We hire out assembly equipment by the month to small factories, and customers now ask for a machine that drives screws while the operator loads the next parts. We need a twin-table automatic screw fastening machine on its own cabinet. It will change sites often and get little care.

1. Volume is 300 machines a year. Build cost should stay near EUR 7,000 each.
2. The two tables are loaded by hand in turn. Each carries 8 kg of fixture and work.
3. The first job is a moulded housing 14 x 26 mm and 21 mm high, with one corner cut. One ISO 7045 M3 x 8 screw, 6 mm off the middle along the length, goes through a 3.4 mm hole in the 2 mm cover into an insert, at 0.5 N m. Each table holds at least 12 housings.
4. For later jobs, screw points may lie anywhere in a field of 130 x 180 mm on each table. Torque is adjustable from 0.2 to 2 N m.
5. A screw takes 4 s at most, from pick to pick, and meets its hole within 0.2 mm.
6. Customers have single-phase 230 V and shop air at 5 to 6 bar. Power draw is 700 W at most.
7. Floor space is 950 x 950 mm with everything that sticks out and the doors shut. Height is 1,650 mm at most, and mass 160 kg.
8. Two people can roll it over a flat floor, and it then stands firm.
9. Parts are loaded at 800 to 1,000 mm above the floor.
10. The operator is kept from the moving head and tables, with safety distances to ISO 13855. An emergency stop is in reach at the front. The head must not drop when power fails.
11. One technician with hand tools can replace any worn drive part or failed electrical unit on site within an hour.

# The design

**One head between two tables**

The operator loads one table while the machine works the other, so the work has to come out to the hands and go back under the tool. I could fix both jigs and move a whole bridge over them, but then the bridge, its motor and the head pass over the place where hands are loading. I fix the bridge instead. The head moves on X and Z, and each table slides front to back on its own Y axis. Two heads would save little, because hand loading limits the output, and they would double the dearest bought part. One head it is, for the cost aim.

The screw feeder stands between the tables with its pick point in the bit's plane, so X alone travels to it. The feeder is 122 mm wide and the table centres go 148 mm either side of it. Five rows of nests at 30 mm put the farthest screw at x = 234 mm, so X gets 500 mm of travel, ±250. Close to the feeder, its side at 61 mm and half the head block, 35 mm, keep the lowered bit at least 96 mm out. That leaves about 150 mm of usable width, against the 130 asked.

Y travels 400 mm. At its front end the 200 mm fixture has its rear edge 108 mm ahead of the bit, outside the guard.

**Belts, and what they must push**

A ball screw of 10 mm lead would have to turn at 4,800 rpm for 800 mm/s, too fast for a plain stepper. A 20-tooth pulley on a 3 mm pitch belt moves 60 mm a turn and needs 800 rpm. Belts and steppers also suit the price, and one set of idler, fork, tensioner and grip serves all four axes.

A 2 N m motor on a 9.55 mm pitch radius gives 209 N; I count on 200 N peak and 100 N continuous. A loaded table with its saddle is about 9.4 kg, so 100 N gives over 10 m/s². X carries about 7 kg and gets 14 m/s². Z has a 1.2 N m motor, rated 80 N at the belt, against a little over 3 kg, or about 32 N. Its power-off brake of 1.3 N m holds 136 N. The brake acts through the belt, so a broken belt would still let the head fall. The gates asked for under ISO 13855 below will keep the operator's hands from under it. A technician who works there runs Z up and pushes an 8 mm lock pin through two holes at the foot of the Z cover, 1 mm under the head block. The pin is kept in two more holes at the cover's top. Before the cover comes off, the head is let down to its lower buffer, beside the feeder and with the tables run out, so that it has nowhere to fall.

Each table runs on one 24 mm wide rail with two blocks. That leaves room for the belt beside it inside a bed 118 mm wide. The worst point is the left table at the end of X, 122 mm from its rail. The whole load of 80 N there makes 9.8 N m, a couple of 407 N across the rail's width, shared by two blocks that each carry kilonewtons. The saddle's 7 mm plate sees about 11 N/mm², at most three times that at a screw hole, against a fatigue strength of about 97.

X has two 15 mm rails 60 mm apart with four blocks. Even with all 7 kg on the bit's axis, 156 mm ahead of the rails' seat, the couple is 69 x 156 / 60 = 179 N.

The uprights are 28 mm plate with a cable channel milled inside. With both ends held firmly, the pair resists sideways push with 24 x 69,000 x 166,000 / 309³ = 9,300 N/mm, so 200 N sways the beam 0.02 mm. The slotted base sides will add to that.

**Picking up and seating an M3 screw**

Blowing screws down a hose suits one screw for years, but hired machines change jobs. I pick up by vacuum, which also holds stainless screws. The sleeve's mouth has a 5.7 mm seat, 2 mm deep, that squares and seals the 5.6 mm head. The head seals round the 4.5 mm bore behind it, so 0.85 bar holds it with 0.085 x 15.9 = 1.4 N, far above the screw's weight. The same vacuum pulls the sleeve upward with 0.085 x 43.5 = 3.7 N, so its spring is set to 4.3 N to keep it out.

The bought servo screwdriver covers 0.2 to 2 N m. It floats 8 mm on two small rails 50 mm apart, which take the 2 N m reaction as 40 N each. The sleeve has 11 mm, so the float ends first. The nozzle barrel is 14 mm, and the fixture lid has 16 mm holes for it.

The nest is acetal, which does not mark mouldings. It has fifteen pockets with the cut corner and 0.08 mm of play a side. Foam pads under the latched lid are squeezed 1.4 mm and hold cover and body together.

**Making 300 a year**

Long parts with a constant section are 6063 extrusions: base sides, fascia, beam, Y beds and covers. Both base sides come from one die, turned end for end. Extruded faces are not true enough for rails, so the seats and their shoulders are milled, on the beam in one clamping. The deck is 8 mm 6061 plate, laser-cut, then tapped and reamed in one jig; its thickness also gives the motor screws their thread. Carriages and head plates are milled 6061. Sheet covers, tray and cabinet skins are laser-cut, and folded where they need flanges, since stamping tools would not pay. The cabinet is welded from 40 mm tube with a 1.5 mm wall. The nozzle's body and sleeve are turned stainless.

**Keeping hands out**

A sliding door would have to be pulled open by hand for every load. I choose a light curtain across the front of an acrylic-panelled guard, 100 mm ahead of the bit. Its beams start at 946 mm, just over the shut fixtures. A broken beam or the stop button has the axes braked under power; 0.1 s later the motor supply drops out and the Z brake closes.

**Wiring, building and repair**

The electrics sit on a steel tray under the deck. With the fascia off, two screws out and the plugs and hoses at its front pulled, the tray slides out 550 mm. Head cables and the vacuum hose climb the left upright, pass through the beam's left end and reach the head through a drag chain on top.

The cabinet is welded and fitted first. The benchtop unit is built apart: base and deck, Y units, bridge, Z and head, then the wired tray. It is bolted down on four rubber mounts, and the guard goes up last, on sills already screwed to the cabinet. The belts are open-ended, so rails, motors and idlers stay in place when one is threaded. The X belt changes with the Z unit in place; a Y belt needs fixture, table, cover and saddle off first.

**Check against the brief**

- Cost: not costed; parts and labour have to be priced against the EUR 7,000. One head, steppers with belts, the shared belt set and the extrusions serve it.
- 8 kg a table: met by the sums above. The fixture takes about 3 kg of it.
- Housings a load: met, 15.
- Field: met, about 150 x 200 mm. With the bridge set back as asked below, the table's middle stops 308 mm ahead of the bit and 92 mm behind it, which leaves 184 mm of the 200. Torque: met, 0.2 to 2 N m. Feeder and nozzle are tooled for this M3 screw only.
- Cycle: to be tested. Two X moves of 0.35 s, four Z moves of about 0.17 s, 12 turns at 1,000 rpm in 0.72 s and 0.4 s of dwell make 2.5 s.
- 0.2 mm: missed at worst. Pocket play takes 0.08 each way; taken diagonally, with the head's play in its seat and the sleeve's play, 0.11 + 0.05 + 0.03 = 0.19 mm, which leaves too little for belts, motor steps and heat. The pockets must be made tighter first. A full motor step is 0.3 mm, so this also rests on microstepping.
- Power: to be tested. Motors at rated load give 3 x 80 + 32 + 209 = 481 W at their shafts; with 100 W of 24 V and 88% efficiency that is 660 W, without the motors' own losses. Both supplies at full output would draw about 800 W. The losses must be worked out, and the controller must keep all five motors from running at full load together.
- Air: not shown. The regulator takes 10 bar, but the ejector's data must confirm 0.85 bar of vacuum on a 5 bar supply.
- Size: met, about 855 x 845 mm over gauge, feet and cords, or 880 mm deep with the casters' brake pedals turned outward, and 1,494 mm high. With Z up, the driver's plug stands at 1,353 mm under a roof pane at 1,484.
- Mass: I budgeted 125 kg and the parts add up to about 141 kg. Under 160, to be weighed with the gates on.
- Rolling and standing: met. On its levelling feet the casters hang 3 mm clear; with the feet screwed up it rolls. Even a drag of a tenth of its weight would ask only 69 N of each person. Standing, X's 200 N at 1,137 mm tips it with 227 N m, against about 141 x 9.81 x 0.38 = 526 N m.
- Changing sites with little care: not shown. Threadlocker and wipers help, but X and the tables need a transport lock, which isn't in the model yet, and greasing intervals have to be set.
- Loading height: met, nest top at 904 mm.
- Emergency stop: met, at the left front. The pendant is laid on the deck at the right, and its cord hangs there, away from the button. The cord is 700 mm long, and the button is 775 mm from the cord's socket even in a straight line. Head on power failure: met by the brake.
- ISO 13855: missed. I estimate that X stops in 85 ms, which asks for 2,000 x 0.085 = 170 mm; the curtain stands 72 mm ahead of the driver. A loaded table takes about 125 ms, which asks for 250 mm. Moved forward far enough for X, the curtain would cut across the fixture being loaded unless the tables ran about 100 mm farther. The 146 mm between deck and lowest beam is not sensed, and the tables pass the feeder with finger-size gaps and run out ahead of the guard. I traded this for a short base. Before hire a solid front about 200 mm ahead of the bit must replace the curtain, with a powered, interlocked gate for each table that shuts in front of it at work and behind it at loading; while one is open, nothing may move unless both hands hold buttons high on that front, 1,600 x 0.125 + 250 = 450 mm from the fixtures. Bridge, head and feeder must stand 100 mm farther back on the base, so that the tables clear the gates with the travel they have; the room behind the bridge and the cost have to be worked out.
- One-hour repair: to be tested for motors, belts, idlers, Y and Z rails and electrical units. I expect to miss it for a worn X rail, since the head, the Z unit and the carriage must come off first. I ask the buyer whether that job may wait for the workshop. I estimate that the drawn tray sags about 11 mm at its front.

**Hands still reach the moving tables**

The model that follows doesn't have the gates, the bridge set back, the tighter pockets or the transport lock yet. They hold up its release; so does the X rail, unless the buyer lets that job wait for the workshop.

design.py (build123d, millimetres) builds the pieces and their assembly, and ends with product, the parts list, where each made piece names the folder of its shop programs. Its other words: bodies: what moves as one, the first standing still; joins: how the copies of a body hold; joints: a tree, each at 0 in the pose drawn; stops: copies that meet at the end of a range; loops: pins that close a linkage; couples: gears, screws, belts and cables; springs: their two ends; cables: drawn only; order: each copy with the way it comes from, and how far; show: about six seconds of the product at work; carries: the load of its use; yearly: how many are made in a year; spec: the ratings, loads, sizes and flows of such a product; drives: what moves each axis; tools: tool points with their payload. Part 1 of 5:

FILE: design.py
"""Twin-table automatic screw fastening machine on a cabinet, inside a guard with a light curtain."""

import functools
import math
from collections import defaultdict, namedtuple
from contextlib import contextmanager
from itertools import accumulate

from build123d import *


def pm(size, about=0):
    return about - size, about + size


def grid(first, second):
    return [(a, b) for a in first for b in second]


def row(count, pitch, about=0):
    return [about + (k - (count - 1) / 2) * pitch for k in range(count)]


UP, DOWN, RIGHT, LEFT, BACK, FRONT = (0, 0, 1), (0, 0, -1), (1, 0, 0), (-1, 0, 0), (0, 1, 0), (0, -1, 0)
MIDDLE = [(0, 0)]
PITCH = {3: 0.5, 4: 0.7, 5: 0.8, 6: 1, 8: 1.25, 16: 2}  # ISO 261 coarse
CLEAR = {3: 3.4, 4: 4.5, 5: 5.5, 6: 6.6, 8: 9}  # ISO 273 medium
COUNTERBORE = {3: 6.5, 4: 8, 5: 9.5, 8: 14}
CLINCH = {4: (5.4, 7.9, 2), 5: (6.4, 8.7, 2)}  # self-clinching nut: shank, body, height
LEAD_IN, REAM_STOCK, REAM_ROOM = 0.4, 0.2, 0.6
DRILL_POINT = 0.3  # of the diameter, at 118 degrees
TIGHT = 0.02  # a pressed m6 dowel's hole is reamed so much under size
SLIP = 0.03  # and the holes that go over a close pair of dowels so much over size
DOWEL_SLOT = 3  # of two dowels far apart, or in a bought unit, the second stands in a slot so much longer than wide

# Cabinet
CABINET, CABINET_BOTTOM, CABINET_TOP = 800, 100, 650
TUBE, TUBE_WALL, TUBE_R = 40, 1.5, 3
TOP_T, SKIN_T = 1.5, 1.2
CORNER = (CABINET - TUBE) / 2
OPENING = CABINET - 2 * TUBE
POST_H = CABINET_TOP - TOP_T - CABINET_BOTTOM
OPENING_H = POST_H - 2 * TUBE
OPENING_Z = CABINET_BOTTOM + POST_H / 2
PLUG_T, PAD_T, BACK_STRIP_T, BACK_STRIP_W, BACK_SCREW_Z = 16, 8, 4, 24, row(3, 200)
BACK_STRIP_X = (OPENING - BACK_STRIP_W) / 2
CASTER_X, CASTER_Y, CASTER_PLATE_T = 240, 348, 10
CASTER_H, CASTER_WHEEL, CASTER_TRAIL = 87, 63, 38
CASTER_BOLTS = grid(pm(37), pm(29))
DOOR_GAP, DOOR_D, DOOR_PIVOT = 3, 20, 20
DOOR_W, DOOR_H = (OPENING - 3 * DOOR_GAP) / 2, OPENING_H - 2 * DOOR_GAP
PIVOT_X, PIVOT_Y = OPENING / 2 - DOOR_GAP - DOOR_PIVOT, (DOOR_D - CABINET) / 2
DOOR_SWING = 136
PULL_X, PULL_HOLE = 52, (32, 100)
CATCH_SCREWS = grid(pm(34), [9])
STRIKE = (24, 14)

# Guard
PROFILE, SLOT_W, SLOT_LIP, SLOT_D, PROFILE_BORE = 30, 8.2, 2.2, 9, 6.8
GUARD_W, GUARD_H = 780, 840
GUARD_D = 450  # it takes in the whole head
GUARD_X = GUARD_REAR = (GUARD_W - PROFILE) / 2
GUARD_FRONT = GUARD_REAR - GUARD_D + PROFILE
GUARD_Y = (GUARD_FRONT + GUARD_REAR) / 2
LONG_RAIL, SHORT_RAIL = GUARD_W - 2 * PROFILE, GUARD_D - 2 * PROFILE
SILL_Z, RAIL_Z = CABINET_TOP + PROFILE / 2, CABINET_TOP + GUARD_H - PROFILE / 2
PANEL_Z = (SILL_Z + RAIL_Z) / 2
SIDE_SILL_SCREW = 110
REAR_SILL_SCREW = GUARD_Y + SIDE_SILL_SCREW
SILL_SCREWS = grid(pm(GUARD_X), pm(SIDE_SILL_SCREW, GUARD_Y)) + grid(pm(REAR_SILL_SCREW), [GUARD_REAR])
PANEL_T, PANEL_GAP, PANEL_H = 4, 2, GUARD_H - 2 * PROFILE
CLIP, CLIP_T, CLIP_EYE = 22, 18, 13
# Panel clips, from a panel's middle: the foot on the profile, and the way from there into the opening.
REAR_CLIPS = [(x, PANEL_H / 2, 0, -1) for x in row(3, LONG_RAIL / 2 - 15)] + [(s * LONG_RAIL / 2, z, -s, 0) for s in pm(1) for z in (-15, -330)]
SIDE_CLIPS = [(0, PANEL_H / 2, 0, -1)] + [(s * SHORT_RAIL / 2, z, -s, 0) for s in pm(1) for z in (126, -350)]
ROOF_CLIPS = [(0, SHORT_RAIL / 2, 0, -1)] + [(s * LONG_RAIL / 2, y, -s, 0) for s in pm(1) for y in pm(135)]
PANE_GROMMETS, RAIL_NUT_X = grid((0, 24), [825]), LONG_RAIL / 2 - 18
# The beams run 100 ahead of the bit, over the shut fixtures, and behind a fixture that stands out to be loaded.
CURTAIN_Z, CURTAIN_L, CURTAIN_CAP, CURTAIN_D, CURTAIN_OUT = 1193, 514, 10, 28, 40
CURTAIN_SCREWS = grid(pm(10.5), [0])
BRACKET_T, BRACKET_EYE = 2, 29
CURTAIN_BOX_Z, CURTAIN_BOX_SCREWS = 1397, grid([0], pm(35))

# Base
BASE_W, BASE_H, BASE_Z, BASE_FRONT, BASE_L = 690, 115, 685, -345, 700
BASE_X, BASE_REAR, BASE_Y = BASE_W / 2, BASE_FRONT + BASE_L, BASE_FRONT + BASE_L / 2
DECK_Z = BASE_Z + BASE_H
SIDE_W, SIDE_WALL, SIDE_FOOT, SIDE_SLOTS, SIDE_BAND = 30, 4, 10, (20, 92), 56
WALL = 8  # deck, beam web and Z plate: each carries a motor
LEDGE_T, SHEET_T = 5, 2
DECK_SCREW_X, DECK_SCREW_Y = 306, row(4, 210, BASE_Y)
DECK_DOWEL_Y = pm(260, BASE_Y)
TRAY_W, TRAY_Z, TRAY_SCREW_X, TRAY_SCREW_Y = 617, 3, 299, [BASE_FRONT + 15]  # a drawer that comes out at the front
TRAY_TOP = BASE_Z + TRAY_Z + SHEET_T
TRAY_STOP_X, TRAY_STOP_Y, TRAY_PULL, TRAY_NOTCH = 307, -228, 550, 4.5  # a screw in each side runs in a notch of the tray
# Two flanges carry the drawn tray; they start behind the DIN rails, whose units slide on from the side
TRAY_FLANGE_X, TRAY_FLANGE_Y, TRAY_FLANGE_H, TRAY_RELIEF = 303, (-175, TRAY_STOP_Y + TRAY_PULL - 2), 20, (12, 3.5)
MOUNT_X, MOUNT_Y = 325, pm(265, BASE_Y)
REAR_SCREWS = [(BASE_X - 20, 5), (BASE_X - 5, 105.5)]
FAN_Z, FAN_SCREWS = 55, grid(pm(25), pm(25))  # 60 mm fan
FASCIA = [(0, 115), (-7, 115), (-45, 73), (-45, 36), (-31, 18), (-31, 0), (0, 0)]
FASCIA_INSIDE = [(0, 3), (-28, 3), (-28, 19), (-42, 37), (-42, 71.85), (-5.67, 112), (0, 112)]
FASCIA_T, FASCIA_PORTS = 3, [(-4.5, 110), (-39.5, 50), (-25.5, 5.5)]
SLOPE = math.degrees(math.atan2(FASCIA[1][1] - FASCIA[2][1], FASCIA[1][0] - FASCIA[2][0]))
DESK = Pos(0, (FASCIA[1][0] + FASCIA[2][0]) / 2, (FASCIA[1][1] + FASCIA[2][1]) / 2) * Rot(SLOPE, 0, 0)
CHEEK_SCREWS = grid([7], pm(16, SIDE_BAND))
KEYPAD_X, KEYPAD_STUD, KEYPAD_HOLE = -186, 72, (130, 36)
BUTTON_X, BUTTON_D, STOP_X, STOP_D = (-86, *row(3, 49, 76), 235), 19, -298, 22  # the stop is at the left, away from the pendant's cord
SWITCH_Y, INLET_Y, INLET_SCREW, SOCKET_Y, SOCKET_SCREW = -318, -275, 20, 75, 16.65
REGULATOR_AT, REGULATOR_SCREWS, AIR_Y = (-366, 80, 788), (38, 54), 110
GAUGE_OUT = 40
GLANDS, GLAND_D, GLAND_PITCH = [(-285, 130), (285, 130), (285, 160), (0, 250)], 12, 1.5
SIDE_WINDOW = (44, 32)

# Units on the tray: middle, case size and fixing holes
Unit = namedtuple("Unit", "at size holes")
MOTOR_SUPPLY = Unit([(160, -90)], (225, 124, 41), grid(pm(118), pm(40)))
LOGIC_SUPPLY = Unit([(-85, -205)], (129, 97, 30), grid(pm(70), [0]))
STEPPER_DRIVE = Unit(grid(row(4, 138), [60]), (100, 76, 34), grid(pm(56), [0]))
CONTROLLER = Unit([(-145, -75)], (160, 100, 28), grid(pm(86), [0]))
SPINDLE_DRIVE = Unit([(-110, 200)], (140, 90, 40), grid(pm(76), [0]))
VALVE = Unit([(-220, -295)], (56, 18, 30), grid(pm(34), [0]))
EJECTOR = Unit([(-220, -325)], (90, 20, 33), grid(pm(51), [0]))
DIN_RAIL = Unit([(140, -225)], (290, 35, 7.5), grid(pm(137), [0]))
PLUG_RAIL = Unit([(60, -312)], (390, 35, 7.5), grid(row(3, 187), [0]))
RAIL_UNITS = {"Safety relay": [-108], "Contactor": [-61, -14], "Circuit breaker": [29], "Fuse holder": [58], "Terminal row": [90], "Earth terminals": [123.5]}
TRAY_PLUGS = {"spindle": 15, "z motor": 6, "x motor": 6, "y1 motor": 6, "y2 motor": 6, "brake": 6, "fan": 6, "pendant": 15, "curtain": 6, "stop": 6, "mains": 6}  # poles
POLE, PLUG_GAP, PLUG_Y, PLUG_BASE_H, PLUG_GRIP_H, PLUG_IN = 3.5, 6, -8, 30, 20, 8
EAR_T, TERMINAL_H, TERMINAL_D, WIRE_IN, WIRE_Z = 2, 16, 10, 6, 6
BOARD_AT, BOARD, BOARD_HOLES, STANDOFF_H = (-225, -232), (120, 80, 1.6), grid(pm(55), pm(35)), 10
BOARD_PLUGS = {**dict(zip(("z home", "x home", "y1 home", "y2 home", "feeder", "vacuum"), grid(row(6, 16), [31]))),
               **dict(zip(("valve", "brake", "keypad", "buttons"), grid((-42, -28, -10, 14), [-31]))), "supply": (40, -30), "controller": (46, 2)}
EARTH_AT, SIDE_EARTH_Y, DECK_EARTH, REAR_EARTH, CABINET_EARTH = (275, -168), (-205, -190), (0, -20), (-200, 70), (270, -190)
EARTH_BAR_AT, EARTH_BAR, EARTH_BAR_SCREWS, EARTH_WAYS = (280, -265), (9, 80, 6), grid([0], pm(35)), row(6, 9)

# Belt set of all four axes. u runs from motor to idler, v across, w up from the wall.
BELT_PITCH, PULLEY_TEETH, PULLEY_D, FLANGE_D = 3, 20, 18.34, 25  # HTD 3M
BELT_W, BELT_T, BELT_MID = 15, 1.3, 12
MOTOR, MOTOR_PILOT, MOTOR_BOLTS, MOTOR_FLANGE, SHAFT_D = 57, 38.1, grid(pm(23.57), pm(23.57)), 5, 8  # NEMA 23
MOTOR_L, BRAKE_MOTOR_L, BRAKE_L = 76, 56, 32
IDLER_W, BEARING, SHIM_T = 18, (5, 13, 4), 0.5  # 695
BEARING_SEAT = BEARING[1] - 0.01  # N7
PIN_SEAT = BEARING[0] - 0.03  # the h6 pin is tight in the fork and slides through the bearings' inner rings
FORK_THROAT, FORK_TAIL, GUIDE_U, TAKE_UP = 14.5, 36, 25, 4
SHOULDER_D, SHOULDER_L, SHOULDER_HEAD, SLIDING = 6, 16, 10, 0.1  # the screw under which the fork slides
BLOCK_U, BLOCK_L, BLOCK_H, BLOCK_SCREWS = 43.5, 10, 18, grid([0], pm(10))
GRIP_L, GRIP_V, GRIP_H, GRIP_SLIT = 37, (0.5, 20), 18, 16.7
GRIP_SCREWS, GRIP_TEETH = [(0, 4.3), (0, 15.3)], grid(row(12, BELT_PITCH), [8.9])
SPACER_T, ARM_SCREWS = 8, grid((-51, -61), [2])
FLAG_T, FLAG_SCREWS = 1, grid(pm(9), [-9])
SENSOR_SCREWS = grid([-11], pm(3.5))  # the home switch stands midway between the runs, 1.2 clear of their teeth
BeltRun = namedtuple("BeltRun", "motor idler sensor")
X_RUN, Y_RUN, Z_RUN = BeltRun(-334, 308, -284), BeltRun(-310, 290, -224), BeltRun(-175, 20, -140)

# End buffers of polyurethane: diameter, length, stud, and the gap at the stroke's end
# At full speed and load X brings 2.1 J and squeezes 4 mm, Y 3 J and 5 mm, Z 0.4 J and 1.5 mm.
Buffer = namedtuple("Buffer", "d length stud gap")
X_BUFFER, Y_BUFFER, Z_BUFFER = Buffer(20, 30, (6, 8), 4), Buffer(15, 20, (4, 10), 3), Buffer(18, 24, None, 1)
X_BUFFER_AT, BUFFER_TUBE = (27, 26.5), (6.4, 10, 18)
STOP_BLOCK, STOP_BLOCK_SCREWS, Y_BUFFER_Z = (22, 20, 21), grid(pm(6.5), [0]), 17
# Profile rails: rail width and height, screw, its pitch and seat; block width, length, top, underside, screw, thread depth, holes
Guide = namedtuple("Guide", "w h screw pitch seat block_w block_l top under block_screw thread holes")
HG15 = Guide(15, 15, 4, 60, 9.7, 34, 61.4, 28, 4.3, 4, 5, grid(pm(13), pm(13)))
MGW12 = Guide(24, 8.5, 4, 40, 4, 40, 60.4, 14, 3.4, 3, 3.6, grid(pm(14), pm(14)))
MGN9 = Guide(9, 6.5, 3, 20, 3, 20, 40, 10, 2, 3, 3, grid(pm(8), pm(7.5)))
DATUM, FLOAT_DATUM = 2.5, 1.2  # shoulders that rails and blocks are pushed against

# Y units
Y_X, Y_STROKE, Y_MID, Y_POSE = 148, 400, -8, (-100, -50)
Y_W, Y_L, Y_H, Y_FLOOR = 118, 686, 36.5, 2
Y_RAIL_X, Y_SEAT, Y_BELT_X = 20, 7, -21
BED_PORTS, COVER_PORTS = grid(pm(44), [7]), grid(pm(55), [Y_H - 3.5])
BED_SCREWS, BED_DOWELS = grid(pm(52.2), row(3, 250)), grid([Y_RAIL_X], pm(328))
SADDLE_W, SADDLE_L, SADDLE_T, SADDLE_H = 140, 124, 7, 17
Y_RAIL_L, Y_BLOCKS = 550, pm((SADDLE_L - MGW12.block_l) / 2 - 1)
Y_STOPS = pm((Y_STROKE + SADDLE_L + STOP_BLOCK[1]) / 2 + Y_BUFFER.gap + Y_BUFFER.length, Y_MID)
Y_STOP_SCREWS = [(Y_RAIL_X + a, y + b) for y in Y_STOPS for a, b in STOP_BLOCK_SCREWS]
SADDLE_SCREWS = [(Y_RAIL_X + a, y + b) for y in Y_BLOCKS for a, b in MGW12.holes]
TABLE, TABLE_SCREWS, TABLE_GRID, TABLE_DOWELS = (148, 170, 10), grid(pm(65.5), pm(55)), grid(row(5, 25), row(5, 25)), grid([0], pm(70))

# Fixtures; x points away from the feeder
FIXTURE_X, FIXTURE_L, FIXTURE_T = (-70, 136), 200, 12
NEST_X, NEST, NEST_POCKET, NEST_PLAY = 26, (160, 186, 44), 10.6, 0.08
NESTS, WORK, WORK_SCREW = grid(row(5, 30, NEST_X), row(3, 70)), (14, 26, 21), 6
WORK_R, WORK_KEY = 3.5, 5  # one corner is cut, so that the work goes in one way only
PRESSER_W, PRESSER_H, PRESSER_Y, TENON_W = 16, 6, -10, 10
PRESSER_PAD = (12, 8, 4)  # squeezed by a third, with about 2 N
FIXTURE_SCREWS, NEST_SCREWS, FIXTURE_SEAT = grid((-25, 50), pm(25)), grid([NEST_X + 60], pm(35)) + [(NEST_X - 45, 0)], 42
LID_X, LID_L, LID_T, LID_Z = (-68, 118), 190, 8, 75
HINGE_POST, HINGE_Y, LATCH_POST, POST_SCREWS = (16, 40), pm(72), (12, 50), grid([0], pm(12))
HINGE_POST_X, LATCH_POST_X = FIXTURE_X[1] - HINGE_POST[0] / 2, FIXTURE_X[0] + LATCH_POST[0] / 2
HINGE_X, KNUCKLE_Z, LEAF_T, LID_SWING = 119, 3.5, 2, 100
POST_LEAF_SCREWS, LID_LEAF_SCREWS = grid([10], pm(9)), grid([-12], pm(9))
LATCH_SCREWS, LATCH_PIVOT, LATCH_SWING = grid(pm(6), [46]), (-5, 62), 15
KEEPER_X, KEEPER_H, KEEPER_SCREWS = LID_X[0] + 5, 6, grid([0], pm(13))
KEEPER_LIP, UNDERCUT = 3, math.tan(math.radians(20))  # the pads' push runs through the hook's pivot

# Bridge
UPRIGHT_T, UPRIGHT_D, UPRIGHT_Y, UPRIGHT_BOLT = 28, 120, 185, 40
BEAM_L, BEAM_H, BEAM_Z, WEB_Y = 730, 102, 1137, 156
BEAM_D, BEAM_WALL, BEAM_LIP = 90, 4, 26
UPRIGHT_H = BEAM_Z - BEAM_H / 2 - BASE_Z
UPRIGHT_SEAT, CHANNEL_W, CHANNEL_D, STRIP_W, STRIP_T = 17, 44, 18, 62, 1.5
STRIP_SCREWS = grid(pm(26.5), (BASE_H + 25, UPRIGHT_H - 35))
BEAM_BOLT_X, BEAM_DOWEL, BEAM_PORTS = 355, 29, grid(pm(43.5), (-12, -82))
END_T, X_COVER_W, X_COVER_T, X_COVER_V = 8, 38, 3, (-44, 38)
X_COVER_SCREWS, FILLER_L, FILLER_SCREW = (-22, 20), 20, (44.5, 33)
X_STROKE, X_RAIL_V, CARRIAGE_L, CARRIAGE_T, PAD_H = 500, 30, 162, 8, 16
X_RAIL_L, X_BLOCKS = 690, pm((CARRIAGE_L - HG15.block_l) / 2)
CARRIAGE_SCREWS = [(u + a, v + b) for u, v in grid(X_BLOCKS, pm(X_RAIL_V)) for a, b in HG15.holes]
PAD_SCREWS, PAD_DOWELS = grid(pm(37), (-58, 54)), [(-5, 54), (-8, -53)]
HATCH_SCREWS = grid(pm(20), pm(35))
SUNK = 4.5  # counterbore depth of an M4 cap screw

# Z unit; heights from the beam's middle
Z_RANGE, Z_PLATE_W, Z_PLATE_V = (-40, 60), 87, (-75, 213)
Z_PLATE_Y = WEB_Y - HG15.top - PAD_H - WALL
Z_RAIL_X, Z_BELT_X, Z_BLOCK_V, Z_SPAN = -21, 12, 47, 124
Z_RAIL_L, Z_RAIL_V = Z_SPAN + Z_RANGE[1] - Z_RANGE[0], Z_BLOCK_V + sum(Z_RANGE) / 2
Z_BLOCKS, Z_GRIP_V = pm((Z_SPAN - HG15.block_l) / 2, Z_BLOCK_V), 54
Z_RAIL_PINS = grid([Z_RAIL_X - HG15.w / 2 - 2], pm(90, Z_RAIL_V))  # the rail is pushed against them
Z_STOPS = grid([Z_RAIL_X], pm((Z_RAIL_L + Z_BUFFER.d) / 2 + Z_BUFFER.gap, Z_RAIL_V))
SLIDE_SCREWS = [(Z_RAIL_X + a, v + b) for v in Z_BLOCKS for a, b in HG15.holes]
Z_COVER_T, Z_COVER_FRONT, Z_COVER_REAR, Z_COVER_HEM, Z_COVER_STEP = 1.5, 48, 100, -37, 118
Z_COVER_SCREWS, Z_CHEEK_SCREWS, Z_LID_SCREWS, CLIP_V, CLIP_SCREW = (-66, 108), (126, 205), pm(30), 175, -14
CHAIN_BRACKET_SCREWS = grid((-16, 2), [160])
LOCK_PIN, LOCK_DEPTH, LOCK_V = 8, 17, (-65, 198)  # through the Z cover: under the raised head block, and where the pin is kept

# Head; heights from the head block's top
HEAD_Z, HEAD_W, HEAD_T, HEAD_FRONT, PLATE_T, PLATE_W = 1037, 70, 20, -22, 10, 66
SLIDE_Y, TOOL_PLATE_Y, TOOL_PLATE_H = Z_PLATE_Y - HG15.top, 54, 160
EDGE_SCREWS, EDGE_DOWELS, EDGE_Y = pm(13), pm(25), (SLIDE_Y - PLATE_T / 2, TOOL_PLATE_Y - PLATE_T / 2)
HEAD_SCREWS, HEAD_DOWELS = grid(EDGE_SCREWS, EDGE_Y), grid(EDGE_DOWELS, EDGE_Y)
FLOAT, FLOAT_RAIL_X, FLOAT_RAIL_L, FLOAT_RAIL_Z, FLOAT_T, FLOAT_SUNK = 8, 25, 150, 84, 6, 2.5
FLOAT_Y = TOOL_PLATE_Y - PLATE_T - MGN9.top
FLOAT_BLOCK_Z = TOOL_PLATE_H - FLOAT - MGN9.block_l / 2
FLOAT_SCREWS = [(x + b, FLOAT_BLOCK_Z + a) for x in pm(FLOAT_RAIL_X) for a, b in MGN9.holes]
FLOAT_STOP, REST_D, REST_H = (12, FLOAT_Y - FLOAT_T / 2), 15, 20
SEAT_Z, SEAT_H, SPRING_Y, CAP_T = 123, 12, FLOAT_Y + 5, 5
SEAT_SCREWS, DRIVER_SCREWS, DRIVER_DOWELS = grid(pm(8), [SEAT_Z]), grid(pm(8), [66]), grid([0], (76, 142))
DRIVER, DRIVER_Z, DRIVER_CAPS = (80, 56), (54, 163), (8, 5)
GEAR_TOP, DRIVER_RATIO, PLUG_H = 88, 5, 85
HANGER_H, HANGER_FOOT, HANGER_Y = 48, 8, 17
HANGER_DOWELS = grid(pm(6.5), [HANGER_Y])
BODY_D, BODY_L, BODY_THREAD, PORT_Z = 14, 23, 12, 19  # M12 x 1
BODY_SPIGOT, SPIGOT_PLAY, SPIGOT_FLAT, RELIEF, RELIEF_W = 12, 0.03, 5.5, 0.7, 2
BODY_Z = HEAD_Z - HEAD_T - HANGER_H - BODY_L
COLLAR_BORE, COLLAR_H, CHAMBER_D, CHAMBER_H = 9, 2, 7.8, 26
BIT_BUSH, BIT_HOLE = (4.04, 7, 4), 5  # the bush floats 0.4 each way under the chamber's roof
SLEEVE_D, SLEEVE_BORE, SLEEVE_OUT, NUT_FLOOR, NUT_H, BIT_D, RUNNING = 7.5, 4.5, 14, 2, 8, 4, 0.06
COLLAR_D = COLLAR_BORE - 2 * RUNNING  # loose, so that the vacuum acts on both of its faces
SCREW_D, HEAD_SEAT = 3, (5.7, 2)  # tooled for ISO 7045 M3 x 8 at 0.5 N m; the head, 5.6 across, seals on the seat's shoulder
BIT_BACK, BIT_DROP = 3, 2.2  # the bit's tip waits so far up the sleeve, and comes so far down it to seat a screw
SLEEVE_TRAVEL = BIT_BACK + FLOAT  # the float ends before the sleeve does
Coil = namedtuple("Coil", "wire outer coils free fitted")
FLOAT_SPRING = Coil(0.8, 7, 14, 38, TOOL_PLATE_H - SEAT_Z - SEAT_H / 2)
SLEEVE_SPRING = Coil(0.6, 7, 9, 29, CHAMBER_H - COLLAR_H - BIT_BUSH[2])  # 4.3 N, against 3.7 N of suction on the sleeve

# Feeder and its riser
FEEDER, FEEDER_Y, FEEDER_STEP, FEEDER_BAND = (122, 180, 145), -12, (50, 66), (2, 13)
RISER_T, RISER_FRONT, RISER_L, LEG_X, LEG, LEG_Y = 10, -42, 215, 30, (10, 150, 37), 55
LEG_SCREW, FENCE_T, FEEDER_SCREW_Z = 55, 4, 8
LEG_SCREWS, RISER_SCREWS = grid(pm(LEG_X), pm(LEG_SCREW, LEG_Y)), grid(pm(46), (20, 150))
FENCE_SCREWS, STOP_SCREWS = pm(60, 70), grid(pm(15), [FEEDER_Y - FEEDER_BAND[0] - 10])
FEEDER_Z = DECK_Z + 2 * RISER_T + LEG[2]

# Drag chain
LINK, LINK_H, LINK_W, LINK_TURN, LINK_LIMIT = 25, 20, 34, 22.5, 30
CHAIN_Y, CHAIN_START, LYING_LINKS, ROLLING_LINKS, BEND_LINK = 227, -200, 9, 18, 5
CHAIN_Z = BEAM_Z + BEAM_H / 2 + LINK_H / 2
CHAIN_RISE = LINK / math.tan(math.radians(LINK_TURN / 2))
CHAIN_SCREW, CHAIN_SCREWS, CHAIN_HOLE_X, CHAIN_HOLE_Y, CHAIN_HOLE = 18, (-8, 2), -258, CHAIN_Y - 1, (34, 30)


# Features. Holes and pockets are noted on the piece, for its programs and for the threads of bought units.

Feature = namedtuple("Feature", "kind place size depth blind pitch", defaults=(False, None))
FEATURES = []
STANDING, HANGING = (Align.CENTER, Align.CENTER, Align.MIN), (Align.CENTER, Align.CENTER, Align.MAX)
CUT = Mode.SUBTRACT


def piece(make):
    @functools.cache
    @functools.wraps(make)
    def build(*sizes):
        FEATURES.clear()
        part = make(*sizes)
        part.features = tuple(FEATURES)
        return part
    return build


def spots(way, level, points):
    """Places on the face that looks along way. Points are the other two coordinates, in the order x, y, z."""
    axis = [abs(c) for c in way].index(1)
    return [Location(Plane((*p[:axis], level, *p[axis:]), x_dir=RIGHT if axis else BACK, z_dir=way)) for p in points]


def block(x, y, z, mode=Mode.ADD):
    with Locations((sum(x) / 2, sum(y) / 2, sum(z) / 2)):
        Box(*(abs(b - a) for a, b in (x, y, z)), mode=mode)


def boss(way, level, points, d, height, mode=Mode.ADD):
    with Locations(*spots(way, level, points)):
        Cylinder(d / 2, abs(height), align=STANDING if height > 0 else HANGING, mode=mode)


def pad(way, level, points, size, r, height, mode=Mode.ADD):
    with BuildSketch(*spots(way, level, points)) as sketch:
        RectangleRounded(*size, r)
    extrude(sketch.sketch, height, dir=way, mode=mode)


def outline(corners, mode=Mode.ADD):
    """A polygon in the open sketch. A third number rounds that corner."""
    with BuildSketch(mode=Mode.PRIVATE) as sketch:
        Polygon(*[c[:2] for c in corners], align=None)
        for x, y, r in (c for c in corners if len(c) == 3):
            fillet(sketch.vertices().sort_by_distance((x, y, 0))[0], r)
    add(sketch.sketch, mode=mode)


def prism(axis, span, corners, mode=Mode.ADD):
    """A polygon drawn out along x, y or z."""
    plane, way = {"x": (Plane.YZ.offset(span[0]), RIGHT), "y": (Plane.XZ.offset(-span[0]), BACK), "z": (Plane.XY.offset(span[0]), UP)}[axis]
    with BuildSketch(plane) as sketch:
        outline(corners)
    extrude(sketch.sketch, span[1] - span[0], dir=way, mode=mode)


def turned(corners, mode=Mode.ADD):
    with BuildSketch(Plane.XZ) as sketch:
        outline(corners)
    revolve(sketch.sketch, Axis.Z, mode=mode)


def hexagon(flats, span, mode=Mode.ADD):
    r = flats / math.sqrt(3)
    prism("z", span, [(r * math.cos(k * math.pi / 3), r * math.sin(k * math.pi / 3)) for k in range(6)], mode)


def both_sides(half):
    """An outline from its right half."""
    return half + [(-c[0], *c[1:]) for c in reversed(half)]


def note(kind, way, level, points, *sizes):
    FEATURES.extend(Feature(kind, place, *sizes) for place in spots(way, level, points))


def drill(way, level, points, d, depth, blind=False):
    boss(way, level, points, d, -depth, CUT)
    note("drill", way, level, points, d, depth, blind)


def tap_drill(d, pitch):
    return round(d - pitch + 0.01, 1)


def tap(way, level, points, d, depth, blind=False, pitch=None):
    pitch = pitch or PITCH[d]
    boss(way, level, points, d, -depth, CUT)
    if blind:
        boss(way, level, points, tap_drill(d, pitch), -depth - 3 * pitch, CUT)
    note("tap", way, level, points, d, depth, blind, pitch)


def ream(way, level, points, d, depth, blind=False):
    """A reamed or bored hole with a lead-in."""
    boss(way, level, points, d, -depth, CUT)
    if blind:
        pilot = round(d - REAM_STOCK, 1)
        boss(way, level, points, pilot, -depth - REAM_ROOM, CUT)
        with Locations(*spots(way, level - sum(way) * (depth + REAM_ROOM), points)):
            Cone(0, pilot / 2, DRILL_POINT * pilot, align=HANGING, mode=CUT)
    with Locations(*spots(way, level, points)):
        Cone(d / 2, d / 2 + LEAD_IN, LEAD_IN, align=HANGING, mode=CUT)
    note("ream", way, level, points, d, depth, blind)


def counterbore(way, level, points, screw, sunk, depth):
    drill(way, level, points, CLEAR[screw], depth)
    boss(way, level, points, COUNTERBORE[screw], -sunk, CUT)
    note("counterbore", way, level, points, COUNTERBORE[screw], sunk, True)


def pocket(way, level, points, size, r, depth, blind=False):
    pad(way, level, points, size, r, -depth, CUT)
    note("pocket", way, level, points, (*size, r), depth, blind)


def dowel_slot(way, level, points, d, depth):
    """Long along the points' second coordinate."""
    pocket(way, level, points, (d + TIGHT, d + DOWEL_SLOT), d / 2 - 0.1, depth)


def stud(way, level, points, d, length, pitch=None):
    boss(way, level, points, d, length)
    note("stud", way, level, points, d, -length, False, pitch or PITCH[d])


def rail_holes(guide, length, about=0):
    return row(int((length - 16) // guide.pitch) + 1, guide.pitch, about)


def belt_seats(run, where):
    """Motor seat, idler and home switch holes in a wall whose face is z = 0. where(u, v) gives x and y."""
    ream(UP, 0, [where(run.motor, 0)], MOTOR_PILOT + 0.1, WALL)  # NEMA 23 pilot
    tap(UP, 0, [where(run.motor + u, v) for u, v in MOTOR_BOLTS], 4, WALL)
    tap(UP, 0, [where(run.idler + GUIDE_U, 0)], 5, WALL)
    tap(UP, 0, [where(run.idler + BLOCK_U + u, v) for u, v in BLOCK_SCREWS], 4, WALL)
    tap(UP, 0, [where(run.sensor + u, v) for u, v in SENSOR_SCREWS], 3, WALL)
    drill(UP, 0, [where(run.sensor, 0)], 6.6, WALL)


def angle_section(a, b, t):
    """Sheet bent once on an inside radius of t: legs a and b along the two axes, from the outer corner."""
    s, u = math.copysign(t, a), math.copysign(t, b)
    return [(0, 0, 2 * t), (a, 0), (a, u), (s, u, t), (s, b), (0, b)]


def channel_section(span, h, t):
    """Sheet bent to a U on inside radii of t."""
    (a, b), u = span, math.copysign(t, h)
    return [(a, 0, 2 * t), (b, 0, 2 * t), (b, h), (b - t, h), (b - t, u, t), (a + t, u, t), (a + t, h), (a, h)]


# Cabinet

def cabinet_tube(way, start, length):
    pad(way, start, MIDDLE, (TUBE, TUBE), TUBE_R, length)
    pad(way, start, MIDDLE, (TUBE - 2 * TUBE_WALL,) * 2, TUBE_R - TUBE_WALL, length, CUT)


@piece
def make_cabinet_post():
    with BuildPart() as p:
        cabinet_tube(UP, 0, POST_H)
    return p.part


@piece
def make_bottom_rail():
    with BuildPart() as p:
        cabinet_tube(RIGHT, -OPENING / 2, OPENING)
        drill(DOWN, -TUBE / 2, MIDDLE, 4, TUBE_WALL)  # weld vent
    return p.part


@piece
def make_top_rail():
    with BuildPart() as p:
        cabinet_tube(RIGHT, -OPENING / 2, OPENING)
        nuts = [s * y for s in pm(1) for y in pm(SIDE_SILL_SCREW, GUARD_Y)]
        drill(UP, TUBE / 2, grid(nuts, [GUARD_X - CORNER]), 12, TUBE_WALL)  # room for the guard's clinch nuts
    return p.part


@piece
def make_door_rail():
    with BuildPart() as p:
        cabinet_tube(RIGHT, -OPENING / 2, OPENING)
        drill(UP, TUBE / 2, grid(pm(PIVOT_X), [PIVOT_Y + CORNER]), 5, TUBE_WALL)
        drill(UP, TUBE / 2, CATCH_SCREWS, 2.3, TUBE_WALL)
    return p.part


@piece
def make_foot_plug():
    with BuildPart() as p:
        pad(UP, 0, MIDDLE, (TUBE - 2 * TUBE_WALL - 0.2,) * 2, 2, PLUG_T)
        tap(UP, PLUG_T, MIDDLE, 16, PLUG_T)
    return p.part


@piece
def make_caster_plate():
    with BuildPart() as p:
        pad(UP, 0, MIDDLE, (104, 90), 5, CASTER_PLATE_T)
        tap(UP, CASTER_PLATE_T, CASTER_BOLTS, 8, CASTER_PLATE_T)
    return p.part


@piece
def make_cabinet_top():
    with BuildPart() as p:
        pad(UP, 0, MIDDLE, (CABINET, CABINET), TUBE_R, TOP_T)
        drill(UP, TOP_T, SILL_SCREWS, CLINCH[5][0], TOP_T)
        drill(UP, TOP_T, grid(pm(MOUNT_X), MOUNT_Y), CLEAR[8], TOP_T)
        drill(UP, TOP_T, [CABINET_EARTH], 4, TOP_T)
    return p.part


@piece
def make_cabinet_panel():
    with BuildPart() as p:
        pad(UP, 0, MIDDLE, (OPENING, OPENING_H), 1, SKIN_T)
    return p.part


@piece
def make_cabinet_back():
    with BuildPart() as p:
        pad(UP, 0, MIDDLE, (OPENING - 2, OPENING_H - 2), 2, SKIN_T)
        drill(UP, SKIN_T, grid(pm(BACK_STRIP_X), BACK_SCREW_Z), CLEAR[4], SKIN_T)
    return p.part


@piece
def make_back_strip():
    with BuildPart() as p:
        Box(BACK_STRIP_W, OPENING_H - 20, BACK_STRIP_T, align=STANDING)
        tap(UP, BACK_STRIP_T, grid([0], BACK_SCREW_Z), 4, BACK_STRIP_T)
    return p.part


@piece
def make_mount_pad():
    """Takes a rubber mount's load from the top sheet to the side rail."""
    with BuildPart() as p:
        prism("z", (0, PAD_T), [(OPENING / 2 - MOUNT_X, -45), (OPENING / 2 - MOUNT_X, 45), (-18, 16, 5), (-18, -16, 5)])
        drill(UP, PAD_T, MIDDLE, CLEAR[8], PAD_T)
    return p.part


@piece
def make_pivot_block():
    """Welded into a door's corner, to the flange and the skin."""
    with BuildPart() as p:
        pad(UP, 0, MIDDLE, (32, DOOR_D - 5), 1, PAD_T)
        tap(UP, PAD_T, MIDDLE, 6, PAD_T)
    return p.part


@piece
def make_door_strike():
    """Welded into a door's free corner, flush with the flanges, for the magnet to pull on."""
    with BuildPart() as p:
        pad(UP, 0, MIDDLE, STRIKE, 1, SHEET_T)
    return p.part


@piece
def make_cabinet_floor():
    with BuildPart() as p:
        pad(UP, 0, MIDDLE, (OPENING + TUBE, OPENING - 2), 2, SKIN_T)
    return p.part


def door_pan():
    """A pan with four flanges; its pivots stand on x = 0."""
    across, relief = (DOOR_PIVOT - DOOR_W, DOOR_PIVOT), 2 * SKIN_T + 0.6
    prism("y", pm(DOOR_H / 2 - relief), channel_section(across, DOOR_D, SKIN_T))
    prism("x", (across[0] + relief, across[1] - relief), channel_section(pm(DOOR_H / 2), DOOR_D, SKIN_T))
    for way in (FRONT, BACK):
        drill(way, way[1] * DOOR_H / 2, [(0, DOOR_D / 2)], CLEAR[6], SKIN_T)


@piece
def make_left_door():
    with BuildPart() as p:
        door_pan()
    return p.part


@piece
def make_right_door():
    with BuildPart() as p:
        door_pan()
        pocket(UP, SKIN_T, [(PULL_X - PIVOT_X, 0)], PULL_HOLE, 1, SKIN_T)
    return p.part


@piece
def make_pendant_cradle():
    with BuildPart() as p:
        prism("y", pm(45), channel_section(pm(80), 16, SHEET_T))
        drill(UP, SHEET_T, grid(pm(UPRIGHT_BOLT), [20]), CLEAR[5], SHEET_T)
    return p.part


# Guard

def t_slot(x, y, turn):
    """A slot 8 in the open sketch; its mouth at x, y looks toward turn."""
    half = [(SLOT_W / 2, 1), (SLOT_W / 2, -SLOT_LIP), (8.25, -SLOT_LIP), (8.25, -5.2), (4.45, -SLOT_D)]
    c, s = math.cos(math.radians(turn - 90)), math.sin(math.radians(turn - 90))
    outline([(x + a * c - b * s, y + a * s + b * c) for a, b in both_sides(half)], CUT)


def guard_profile(length):
    with BuildSketch(Plane.YZ) as section:
        RectangleRounded(PROFILE, PROFILE, 2)
        for y, z, turn in ((1, 0, 0), (0, 1, 90), (-1, 0, 180), (0, -1, 270)):
            t_slot(y * PROFILE / 2, z * PROFILE / 2, turn)
        Circle(PROFILE_BORE / 2, mode=CUT)
        with GridLocations(23.2, 23.2, 2, 2):
            Circle(1.7, mode=CUT)
    extrude(section.sketch, length / 2, both=True)


def guard_rail(length, screws=()):
    guard_profile(length)
    for way in (LEFT, RIGHT):
        tap(way, way[0] * length / 2, MIDDLE, 8, 20, blind=True)
    if screws:
        drill(UP, PROFILE / 2, grid(screws, [0]), COUNTERBORE[5], SLOT_LIP)
        drill(UP, PROFILE / 2 - SLOT_D, grid(screws, [0]), CLEAR[5], PROFILE - 2 * SLOT_D)


@piece
def make_guard_post():
    with BuildPart() as p:
        guard_profile(GUARD_H)
        for way in (UP, BACK):  # a key reaches the rails' screws through these
            drill(way, PROFILE / 2 - SLOT_D, grid(pm((GUARD_H - PROFILE) / 2), [0]), 6.6, PROFILE - 2 * SLOT_D)
    return p.part


@piece
def make_long_rail():
    with BuildPart() as p:
        guard_rail(LONG_RAIL)
    return p.part


@piece
def make_short_rail():
    with BuildPart() as p:
        guard_rail(SHORT_RAIL)
    return p.part


@piece
def make_rear_sill():
    with BuildPart() as p:
        guard_rail(LONG_RAIL, pm(REAR_SILL_SCREW))
    return p.part


@piece
def make_side_sill():
    with BuildPart() as p:
        guard_rail(SHORT_RAIL, pm(SIDE_SILL_SCREW))
    return p.part


def clip_eyes(clips):
    return [(x + a * CLIP_EYE, y + b * CLIP_EYE) for x, y, a, b in clips]


def guard_panel(w, h, clips):
    pad(UP, 0, MIDDLE, (w - 2 * PANEL_GAP, h - 2 * PANEL_GAP), 2, PANEL_T)
    drill(UP, PANEL_T, clip_eyes(clips), 6, PANEL_T)


@piece
def make_rear_pane():
    with BuildPart() as p:
        guard_panel(LONG_RAIL, PANEL_H, REAR_CLIPS)
    return p.part


@piece
def make_side_pane():
    with BuildPart() as p:
        guard_panel(SHORT_RAIL, PANEL_H, SIDE_CLIPS)
        pocket(UP, PANEL_T, [(REGULATOR_AT[1] - GUARD_Y, REGULATOR_AT[2] - PANEL_Z)], (74, 56), 10, PANEL_T)  # the gauge and the air inlet fill it
    return p.part


@piece
def make_right_pane():
    with BuildPart() as p:
        guard_panel(SHORT_RAIL, PANEL_H, SIDE_CLIPS)
        drill(UP, PANEL_T, [(y - GUARD_Y, z - PANEL_Z) for y, z in PANE_GROMMETS], 14, PANEL_T)  # the curtain's leads
    return p.part


@piece
def make_roof_pane():
    with BuildPart() as p:
        guard_panel(LONG_RAIL, SHORT_RAIL, ROOF_CLIPS)
    return p.part


@piece
def make_curtain_bracket():
    with BuildPart() as p:
        prism("x", pm(PROFILE / 2), angle_section(-CURTAIN_OUT - 12, 38, BRACKET_T))
        drill(UP, BRACKET_T, [(0, -CURTAIN_OUT)], 12, BRACKET_T)
        drill(UP, BRACKET_T, [(x, y - CURTAIN_OUT) for x, y in CURTAIN_SCREWS], CLEAR[3], BRACKET_T)
        drill(BACK, 0, [(0, BRACKET_EYE)], CLEAR[5], BRACKET_T)
        pocket(BACK, 0, grid(pm(10), [19]), (4.5, 16), 2.2, BRACKET_T)
    return p.part


# Base

def base_side(s):
    """The extruded side on the left (s = -1) or right; its outer face is x = 0."""
    out, ledge, groove, roof = (s, 0, 0), BASE_H - WALL, BASE_X - TRAY_W / 2 - 1, TRAY_Z + SHEET_T + 0.8
    inside = [(0, 0), (0, BASE_H, 2), (SIDE_W, BASE_H), (SIDE_W, ledge), (48, ledge), (48, ledge - LEDGE_T), (13, ledge - LEDGE_T, 2), (13, 82), (SIDE_WALL, 79),
              (SIDE_WALL, 33), (13, 30), (13, SIDE_FOOT, 2), (40.5, SIDE_FOOT), (40.5, roof), (groove, roof), (groove, TRAY_Z), (54, TRAY_Z), (54, 0)]
    with BuildSketch(Plane.XZ.offset(-BASE_FRONT)) as section:
        outline([(-s * c[0], *c[1:]) for c in inside])
        t_slot(-s * SIDE_W / 2, BASE_H, 90)
        for z in SIDE_SLOTS:
            t_slot(0, z, 90 - 90 * s)
    extrude(section.sketch, BASE_L, dir=BACK)
    deck_screws = grid([s * (DECK_SCREW_X - BASE_X)], DECK_SCREW_Y)
    drill(UP, ledge, deck_screws, CLEAR[6], LEDGE_T)
    ream(UP, ledge, grid([s * (DECK_SCREW_X - BASE_X)], DECK_DOWEL_Y), 4 - TIGHT, LEDGE_T)
    tray_stop = [(s * (TRAY_STOP_X - BASE_X), TRAY_STOP_Y)]
    drill(DOWN, 0, tray_stop, CLEAR[3], TRAY_Z)
    tap(DOWN, roof, tray_stop, 3, SIDE_FOOT - roof)
    drill(DOWN, 0, deck_screws, 13, SIDE_FOOT)  # a driver reaches the deck's screws through these
    drill(DOWN, 0, grid([s * (TRAY_SCREW_X - BASE_X)], TRAY_SCREW_Y), CLEAR[4], TRAY_Z)
    tap(DOWN, 0, grid([s * (MOUNT_X - BASE_X)], SIDE_EARTH_Y), 4, SIDE_FOOT)
    tap(DOWN, 0, grid([s * (MOUNT_X - BASE_X)], MOUNT_Y), 8, SIDE_FOOT)
    tap(BACK, BASE_REAR, [(s * (x - BASE_X), z) for x, z in REAR_SCREWS], 4, 10, blind=True)
    tap(out, 0, [(BASE_FRONT + y, z) for y, z in CHEEK_SCREWS], 4, SIDE_WALL)
    ream(out, 0, grid(pm(UPRIGHT_BOLT, UPRIGHT_Y), [SIDE_BAND]), 6 + SLIP, SIDE_WALL)
    pocket(out, 0, [(UPRIGHT_Y, SIDE_BAND)], SIDE_WINDOW, 4.5, SIDE_WALL)


@piece
def make_left_side():
    with BuildPart() as p:
        base_side(-1)
        tap(LEFT, 0, grid(REGULATOR_SCREWS, [SIDE_BAND]), 4, SIDE_WALL)
        drill(LEFT, 0, [(AIR_Y, SIDE_BAND)], 14, SIDE_WALL)
    return p.part


@piece
def make_right_side():
    with BuildPart() as p:
        base_side(1)
        pocket(RIGHT, 0, [(SWITCH_Y, SIDE_BAND)], (22, 30), 2.5, SIDE_WALL)
        pocket(RIGHT, 0, [(INLET_Y, SIDE_BAND)], (27.5, 31), 2.5, SIDE_WALL)  # IEC 60320 C14 with fuse
        pocket(RIGHT, 0, [(SOCKET_Y, SIDE_BAND)], (27, 11), 2.5, SIDE_WALL)  # D-sub 15
        tap(RIGHT, 0, grid(pm(INLET_SCREW, INLET_Y) + pm(SOCKET_SCREW, SOCKET_Y), [SIDE_BAND]), 3, SIDE_WALL)
    return p.part


@piece
def make_deck():
    with BuildPart() as p:
        pad(UP, -WALL, [(0, BASE_Y)], (BASE_W - 2 * SIDE_W - 0.6, BASE_L - 0.6), 1, WALL)
        tap(UP, 0, grid(pm(DECK_SCREW_X), DECK_SCREW_Y), 6, WALL)  # tapped through
        tap(UP, 0, RISER_SCREWS, 5, WALL)
        tap(UP, 0, GLANDS, GLAND_D, WALL, pitch=GLAND_PITCH)  # EN 60423
        tap(UP, 0, [DECK_EARTH] + [(EARTH_BAR_AT[0] + x, EARTH_BAR_AT[1] + y) for x, y in EARTH_BAR_SCREWS], 4, WALL)
        ream(UP, 0, grid(pm(DECK_SCREW_X), DECK_DOWEL_Y[:1]), 4, WALL)  # reamed through
        dowel_slot(UP, 0, grid(pm(DECK_SCREW_X), DECK_DOWEL_Y[1:]), 4, WALL)
        for x in pm(Y_X):
            tap(UP, 0, [(x + a, b) for a, b in BED_SCREWS], 4, WALL)
            tap(UP, 0, [(x + a, b) for a, b in Y_STOP_SCREWS], 5, WALL)
            ream(UP, 0, [(x + a, b) for a, b in BED_DOWELS], 6 - TIGHT, WALL)
            belt_seats(Y_RUN, lambda u, v: (x + Y_BELT_X + v, -u))
    return p.part


@piece
def make_fascia():
    """Drawn with the middle of its sloping desk at the origin, facing up."""
    with BuildPart() as p:
        with BuildSketch(Plane(DESK.inverse() * Location(Plane.YZ))):
            outline(FASCIA + FASCIA_INSIDE)
            with Locations(*FASCIA_PORTS):
                Circle(4.2)
                Circle(tap_drill(4, PITCH[4]) / 2, mode=CUT)
        extrude(amount=BASE_X, both=True)
        pocket(UP, 0, [(KEYPAD_X, 0)], KEYPAD_HOLE, 3.5, FASCIA_T + 0.1)
        drill(UP, 0, grid(pm(KEYPAD_STUD, KEYPAD_X), [0]), CLEAR[3], FASCIA_T + 0.1)
        drill(UP, 0, grid(BUTTON_X, [0]), BUTTON_D + 0.5, FASCIA_T + 0.1)
        drill(UP, 0, [(STOP_X, 0)], STOP_D + 0.5, FASCIA_T + 0.1)  # IEC 60947-5-1, 22 mm
        ports = [tuple((DESK.inverse() * Pos(0, y, z)).position)[1:] for y, z in FASCIA_PORTS]
        for way in (LEFT, RIGHT):
            tap(way, way[0] * BASE_X, ports, 4, 10, blind=True)
    return p.part


@piece
def make_fascia_cheek():
    with BuildPart() as p:
        prism("z", (0, SHEET_T), [(14, BASE_H, 1), *FASCIA[1:-1], (14, 0, 1)])
        drill(UP, SHEET_T, FASCIA_PORTS + CHEEK_SCREWS, CLEAR[4], SHEET_T)
    return p.part


@piece
def make_rear_panel():
    with BuildPart() as p:
        pad(UP, 0, [(0, BASE_H / 2)], (BASE_W, BASE_H), 2, SHEET_T)
        drill(UP, SHEET_T, both_sides(REAR_SCREWS) + [(x, FAN_Z + z) for x, z in FAN_SCREWS], CLEAR[4], SHEET_T)
        drill(UP, SHEET_T, [REAR_EARTH], 4, SHEET_T)
        pocket(UP, SHEET_T, grid(row(6, 8) + row(8, 8, -250) + row(8, 8, 250), [FAN_Z]), (5, 38), 2.4, SHEET_T)
    return p.part


def unit_screws(unit):
    return [(x + a, y + b) for x, y in unit.at for a, b in unit.holes]


TRAY_NUTS = [at for kind in (MOTOR_SUPPLY, LOGIC_SUPPLY, STEPPER_DRIVE, CONTROLLER, SPINDLE_DRIVE, VALVE, EJECTOR, DIN_RAIL, PLUG_RAIL) for at in unit_screws(kind)]


@piece
def make_tray():
    with BuildPart() as p:
        pad(UP, 0, [(0, BASE_Y)], (TRAY_W, BASE_L - 2), 3, SHEET_T)
        pad(UP, 0, grid(pm(TRAY_W / 2), [TRAY_STOP_Y + TRAY_PULL / 2 - 1]), (2 * TRAY_NOTCH, TRAY_PULL + 5), 1, SHEET_T, CUT)
        block(pm(TRAY_W / 2), TRAY_FLANGE_Y, (0, SHEET_T), CUT)
        prism("y", TRAY_FLANGE_Y, channel_section(pm(TRAY_FLANGE_X), TRAY_FLANGE_H, SHEET_T))
        reliefs = [y + beyond for y, beyond in zip(TRAY_FLANGE_Y, pm(TRAY_RELIEF[1] / 2))]
        pad(UP, 0, grid(pm(TRAY_FLANGE_X), reliefs), TRAY_RELIEF, 1.5, SHEET_T, CUT)
        drill(UP, SHEET_T, grid(pm(TRAY_SCREW_X), TRAY_SCREW_Y) + TRAY_NUTS, CLINCH[4][0], SHEET_T)
        drill(UP, SHEET_T, [(BOARD_AT[0] + x, BOARD_AT[1] + y) for x, y in BOARD_HOLES], 4.2, SHEET_T)
        drill(UP, SHEET_T, [EARTH_AT], 4, SHEET_T)
        pocket(UP, SHEET_T, grid(row(16, 14, 60), [-4]), (5, 34), 2.4, SHEET_T)  # air inlet
    return p.part


@piece
def make_interface_board():
    with BuildPart() as p:
        Box(*BOARD, align=STANDING)
        drill(UP, BOARD[2], BOARD_HOLES, 3.2, BOARD[2])
    return p.part


# Belt set

@piece
def make_idler_wheel():
    end, seat, tread, flange = IDLER_W / 2, BEARING_SEAT / 2, PULLEY_D / 2, FLANGE_D / 2 - 0.5
    half = [(seat - 1, end - BEARING[2]), (seat, end - BEARING[2]), (seat, end - LEAD_IN), (seat + LEAD_IN, end), (flange, end), (flange, end - 1), (tread, end - 1)]
    with BuildPart() as p:
        turned(half + [(r, -z) for r, z in reversed(half)])  # seats for two 695 bearings
    return p.part


@piece
def make_idler_fork():
    """Slides under a shoulder screw, so that the tension screw alone sets the belt, from the end of the axis."""
    with BuildPart() as p:
        block((-7, FORK_TAIL), pm(10), (0, 2 * BELT_MID))
        low, high = pm(IDLER_W / 2 + SHIM_T + 0.1, BELT_MID)
        prism("y", pm(10), [(-7, low), (FORK_THROAT, low, 3.2), (FORK_THROAT, high, 3.2), (-7, high)], CUT)
        ream(UP, 2 * BELT_MID, MIDDLE, PIN_SEAT, 2 * BELT_MID)
        seat, head, slot = SHOULDER_L - SLIDING, SHOULDER_HEAD + 0.6, SHOULDER_D + SLIDING
        pocket(UP, 2 * BELT_MID, [(GUIDE_U, 0)], (head + TAKE_UP, head), 5.2, 2 * BELT_MID - seat, blind=True)
        pocket(UP, seat, [(GUIDE_U, 0)], (slot + TAKE_UP, slot), 3, seat)
        tap(RIGHT, FORK_TAIL, [(0, BELT_MID)], 4, 9)
    return p.part


@piece
def make_tension_block():
    with BuildPart() as p:
        Box(BLOCK_L, 30, BLOCK_H, align=STANDING)
        drill(UP, BLOCK_H, BLOCK_SCREWS, CLEAR[4], BLOCK_H)
        drill(RIGHT, BLOCK_L / 2, [(0, BELT_MID)], CLEAR[4], BLOCK_L)
    return p.part

@piece
def make_belt_grip():
    """Both ends of the open belt go edgeways into a toothed slit, six teeth each; the carriage closes it."""
    with BuildPart() as p:
        block(pm(GRIP_L / 2), GRIP_V, (-GRIP_H, 0))
        drill(UP, 0, GRIP_TEETH, 2, GRIP_H)  # HTD 3M tooth gaps
        block(pm(GRIP_L / 2), (PULLEY_D / 2, PULLEY_D / 2 + BELT_T), (-GRIP_SLIT, 0), CUT)
        tap(UP, 0, GRIP_SCREWS, 4, 12, blind=True)
        tap(FRONT, GRIP_V[0], FLAG_SCREWS, 3, 5, blind=True)
    return p.part


@piece
def make_grip_spacer():
    with BuildPart() as p:
        pad(UP, 0, [(0, sum(GRIP_V) / 2)], (GRIP_L, 22), 2, SPACER_T)
        drill(UP, SPACER_T, GRIP_SCREWS, CLEAR[4], SPACER_T)
    return p.part


@piece
def make_grip_arm():
    """Its screws lie beside the Z unit, which stays on when the X belt is changed."""
    end, tail = GRIP_L / 2, ARM_SCREWS[1][0] - 5
    with BuildPart() as p:
        prism("z", (0, SPACER_T), [(end, -4, 2), (end, GRIP_V[1] + 1, 2), (-end, GRIP_V[1] + 1, 2), (-end, 8, 4.5), (tail, 8, 2), (tail, -4, 2)])
        counterbore(UP, SPACER_T, GRIP_SCREWS, 4, SUNK, SPACER_T)
        tap(UP, SPACER_T, ARM_SCREWS, 4, SPACER_T)
    return p.part


@piece
def make_home_flag():
    with BuildPart() as p:
        pad(UP, 0, [(-11, FLAG_SCREWS[0][1])], (50, 9), 1, FLAG_T)
        drill(UP, FLAG_T, FLAG_SCREWS, CLEAR[3], FLAG_T)
    return p.part


# Y units

@piece
def make_y_bed():
    edge = Y_W / 2
    with BuildPart() as p:
        with BuildSketch(Plane.XZ):
            outline(both_sides([(edge, 0), (edge, 19), (edge - 2.5, 19), (edge - 2.5, Y_FLOOR)]))
            with Locations((Y_RAIL_X, Y_SEAT / 2)):
                Rectangle(MGW12.w + 2, Y_SEAT)
            with Locations((Y_RAIL_X + MGW12.w / 2, 0)):
                Rectangle(DATUM, Y_SEAT + DATUM, align=Align.MIN)
            with Locations(*BED_PORTS):
                Circle(4)
                Rectangle(8, 6, align=(Align.CENTER, Align.MAX))
                Circle(tap_drill(4, PITCH[4]) / 2, mode=CUT)
        extrude(amount=Y_L / 2, both=True)
        tap(UP, Y_SEAT, grid([Y_RAIL_X], rail_holes(MGW12, Y_RAIL_L, Y_MID)), 4, Y_SEAT)
        drill(UP, Y_SEAT, Y_STOP_SCREWS, CLEAR[5], Y_SEAT)
        ream(UP, Y_SEAT, BED_DOWELS[:1], 6, Y_SEAT)
        dowel_slot(UP, Y_SEAT, BED_DOWELS[1:], 6, Y_SEAT)
        drill(DOWN, 0, BED_SCREWS, CLEAR[4], Y_FLOOR)
        pocket(UP, Y_FLOOR, [(Y_BELT_X, -Y_RUN.idler - 17)], (33, 66), 4.5, Y_FLOOR)  # the idler stands on the deck
        pocket(UP, Y_FLOOR, [(Y_BELT_X, -Y_RUN.motor - 39)], (33, 112), 4.5, Y_FLOOR)  # pulley and home switch
        for way in (FRONT, BACK):
            tap(way, way[1] * Y_L / 2, BED_PORTS, 4, 10, blind=True)
    return p.part


@piece
def make_y_cover():
    edge, under = Y_W / 2, Y_H - 6.7
    with BuildPart() as p:
        with BuildSketch(Plane.XZ):
            outline(both_sides([(edge, Y_H, 1.5), (edge, under, 1), (edge - 7.5, under, 1), (edge - 9, Y_H - 2.5)]))
            with Locations(*COVER_PORTS):
                Circle(tap_drill(3, PITCH[3]) / 2, mode=CUT)
        extrude(amount=Y_L / 2, both=True)
        for way in (FRONT, BACK):
            tap(way, way[1] * Y_L / 2, COVER_PORTS, 3, 8, blind=True)
    return p.part


@piece
def make_y_cap():
    with BuildPart() as p:
        pad(UP, 0, [(0, Y_H / 2 + 0.25)], (Y_W, Y_H + 0.5), 1.5, SHEET_T)
        drill(UP, SHEET_T, BED_PORTS, CLEAR[4], SHEET_T)
        drill(UP, SHEET_T, COVER_PORTS, CLEAR[3], SHEET_T)
    return p.part


@piece
def make_stop_block():
    with BuildPart() as p:
        Box(*STOP_BLOCK, align=STANDING)
        drill(UP, STOP_BLOCK[2], STOP_BLOCK_SCREWS, CLEAR[5], STOP_BLOCK[2])
        tap(FRONT, -STOP_BLOCK[1] / 2, [(0, Y_BUFFER_Z)], Y_BUFFER.stud[0], 12, blind=True)
    return p.part


@piece
def make_saddle():
    with BuildPart() as p:
        Box(SADDLE_W, SADDLE_L, SADDLE_H, align=STANDING)
        block(pm(Y_W / 2 + 2), pm(SADDLE_L / 2), (SADDLE_T, SADDLE_H), CUT)  # the cover passes through here
        drill(UP, SADDLE_T, SADDLE_SCREWS, CLEAR[3], SADDLE_T)
        drill(UP, SADDLE_T, [(Y_BELT_X + v, -u) for u, v in GRIP_SCREWS], CLEAR[4], SADDLE_T)
        tap(UP, SADDLE_H, TABLE_SCREWS, 4, 9, blind=True)
    return p.part


@piece
def make_table():
    t = TABLE[2]
    with BuildPart() as p:
        pad(UP, 0, MIDDLE, TABLE[:2], 3, t)
        counterbore(UP, t, TABLE_SCREWS, 4, SUNK, t)
        tap(UP, t, TABLE_GRID, 5, t)
        ream(UP, t, TABLE_DOWELS, 6 - TIGHT, t)  # ISO 2338 dowels
    return p.part


# Fixtures

def post_screws():
    return [(x + a, y + b) for x, y in grid([HINGE_POST_X], HINGE_Y) + [(LATCH_POST_X, 0)] for a, b in POST_SCREWS]


@piece
def make_fixture_plate():
    with BuildPart() as p:
        pad(UP, 0, [(sum(FIXTURE_X) / 2, 0)], (FIXTURE_X[1] - FIXTURE_X[0], FIXTURE_L), 3, FIXTURE_T)
        counterbore(DOWN, 0, post_screws() + NEST_SCREWS, 4, SUNK, FIXTURE_T)
        drill(DOWN, 0, FIXTURE_SCREWS, CLEAR[5], FIXTURE_T)
        drill(DOWN, 0, TABLE_DOWELS, 6.1, FIXTURE_T)
    return p.part


def work_outline(x=0, y=0, play=0):
    a, b, key, r = WORK[0] / 2 + play, WORK[1] / 2 + play, WORK_KEY, WORK_R + play
    return [(x + u, y + v, r) for u, v in ((-a, -b), (a, -b), (a, b - key), (a - key, b), (-a, b))]
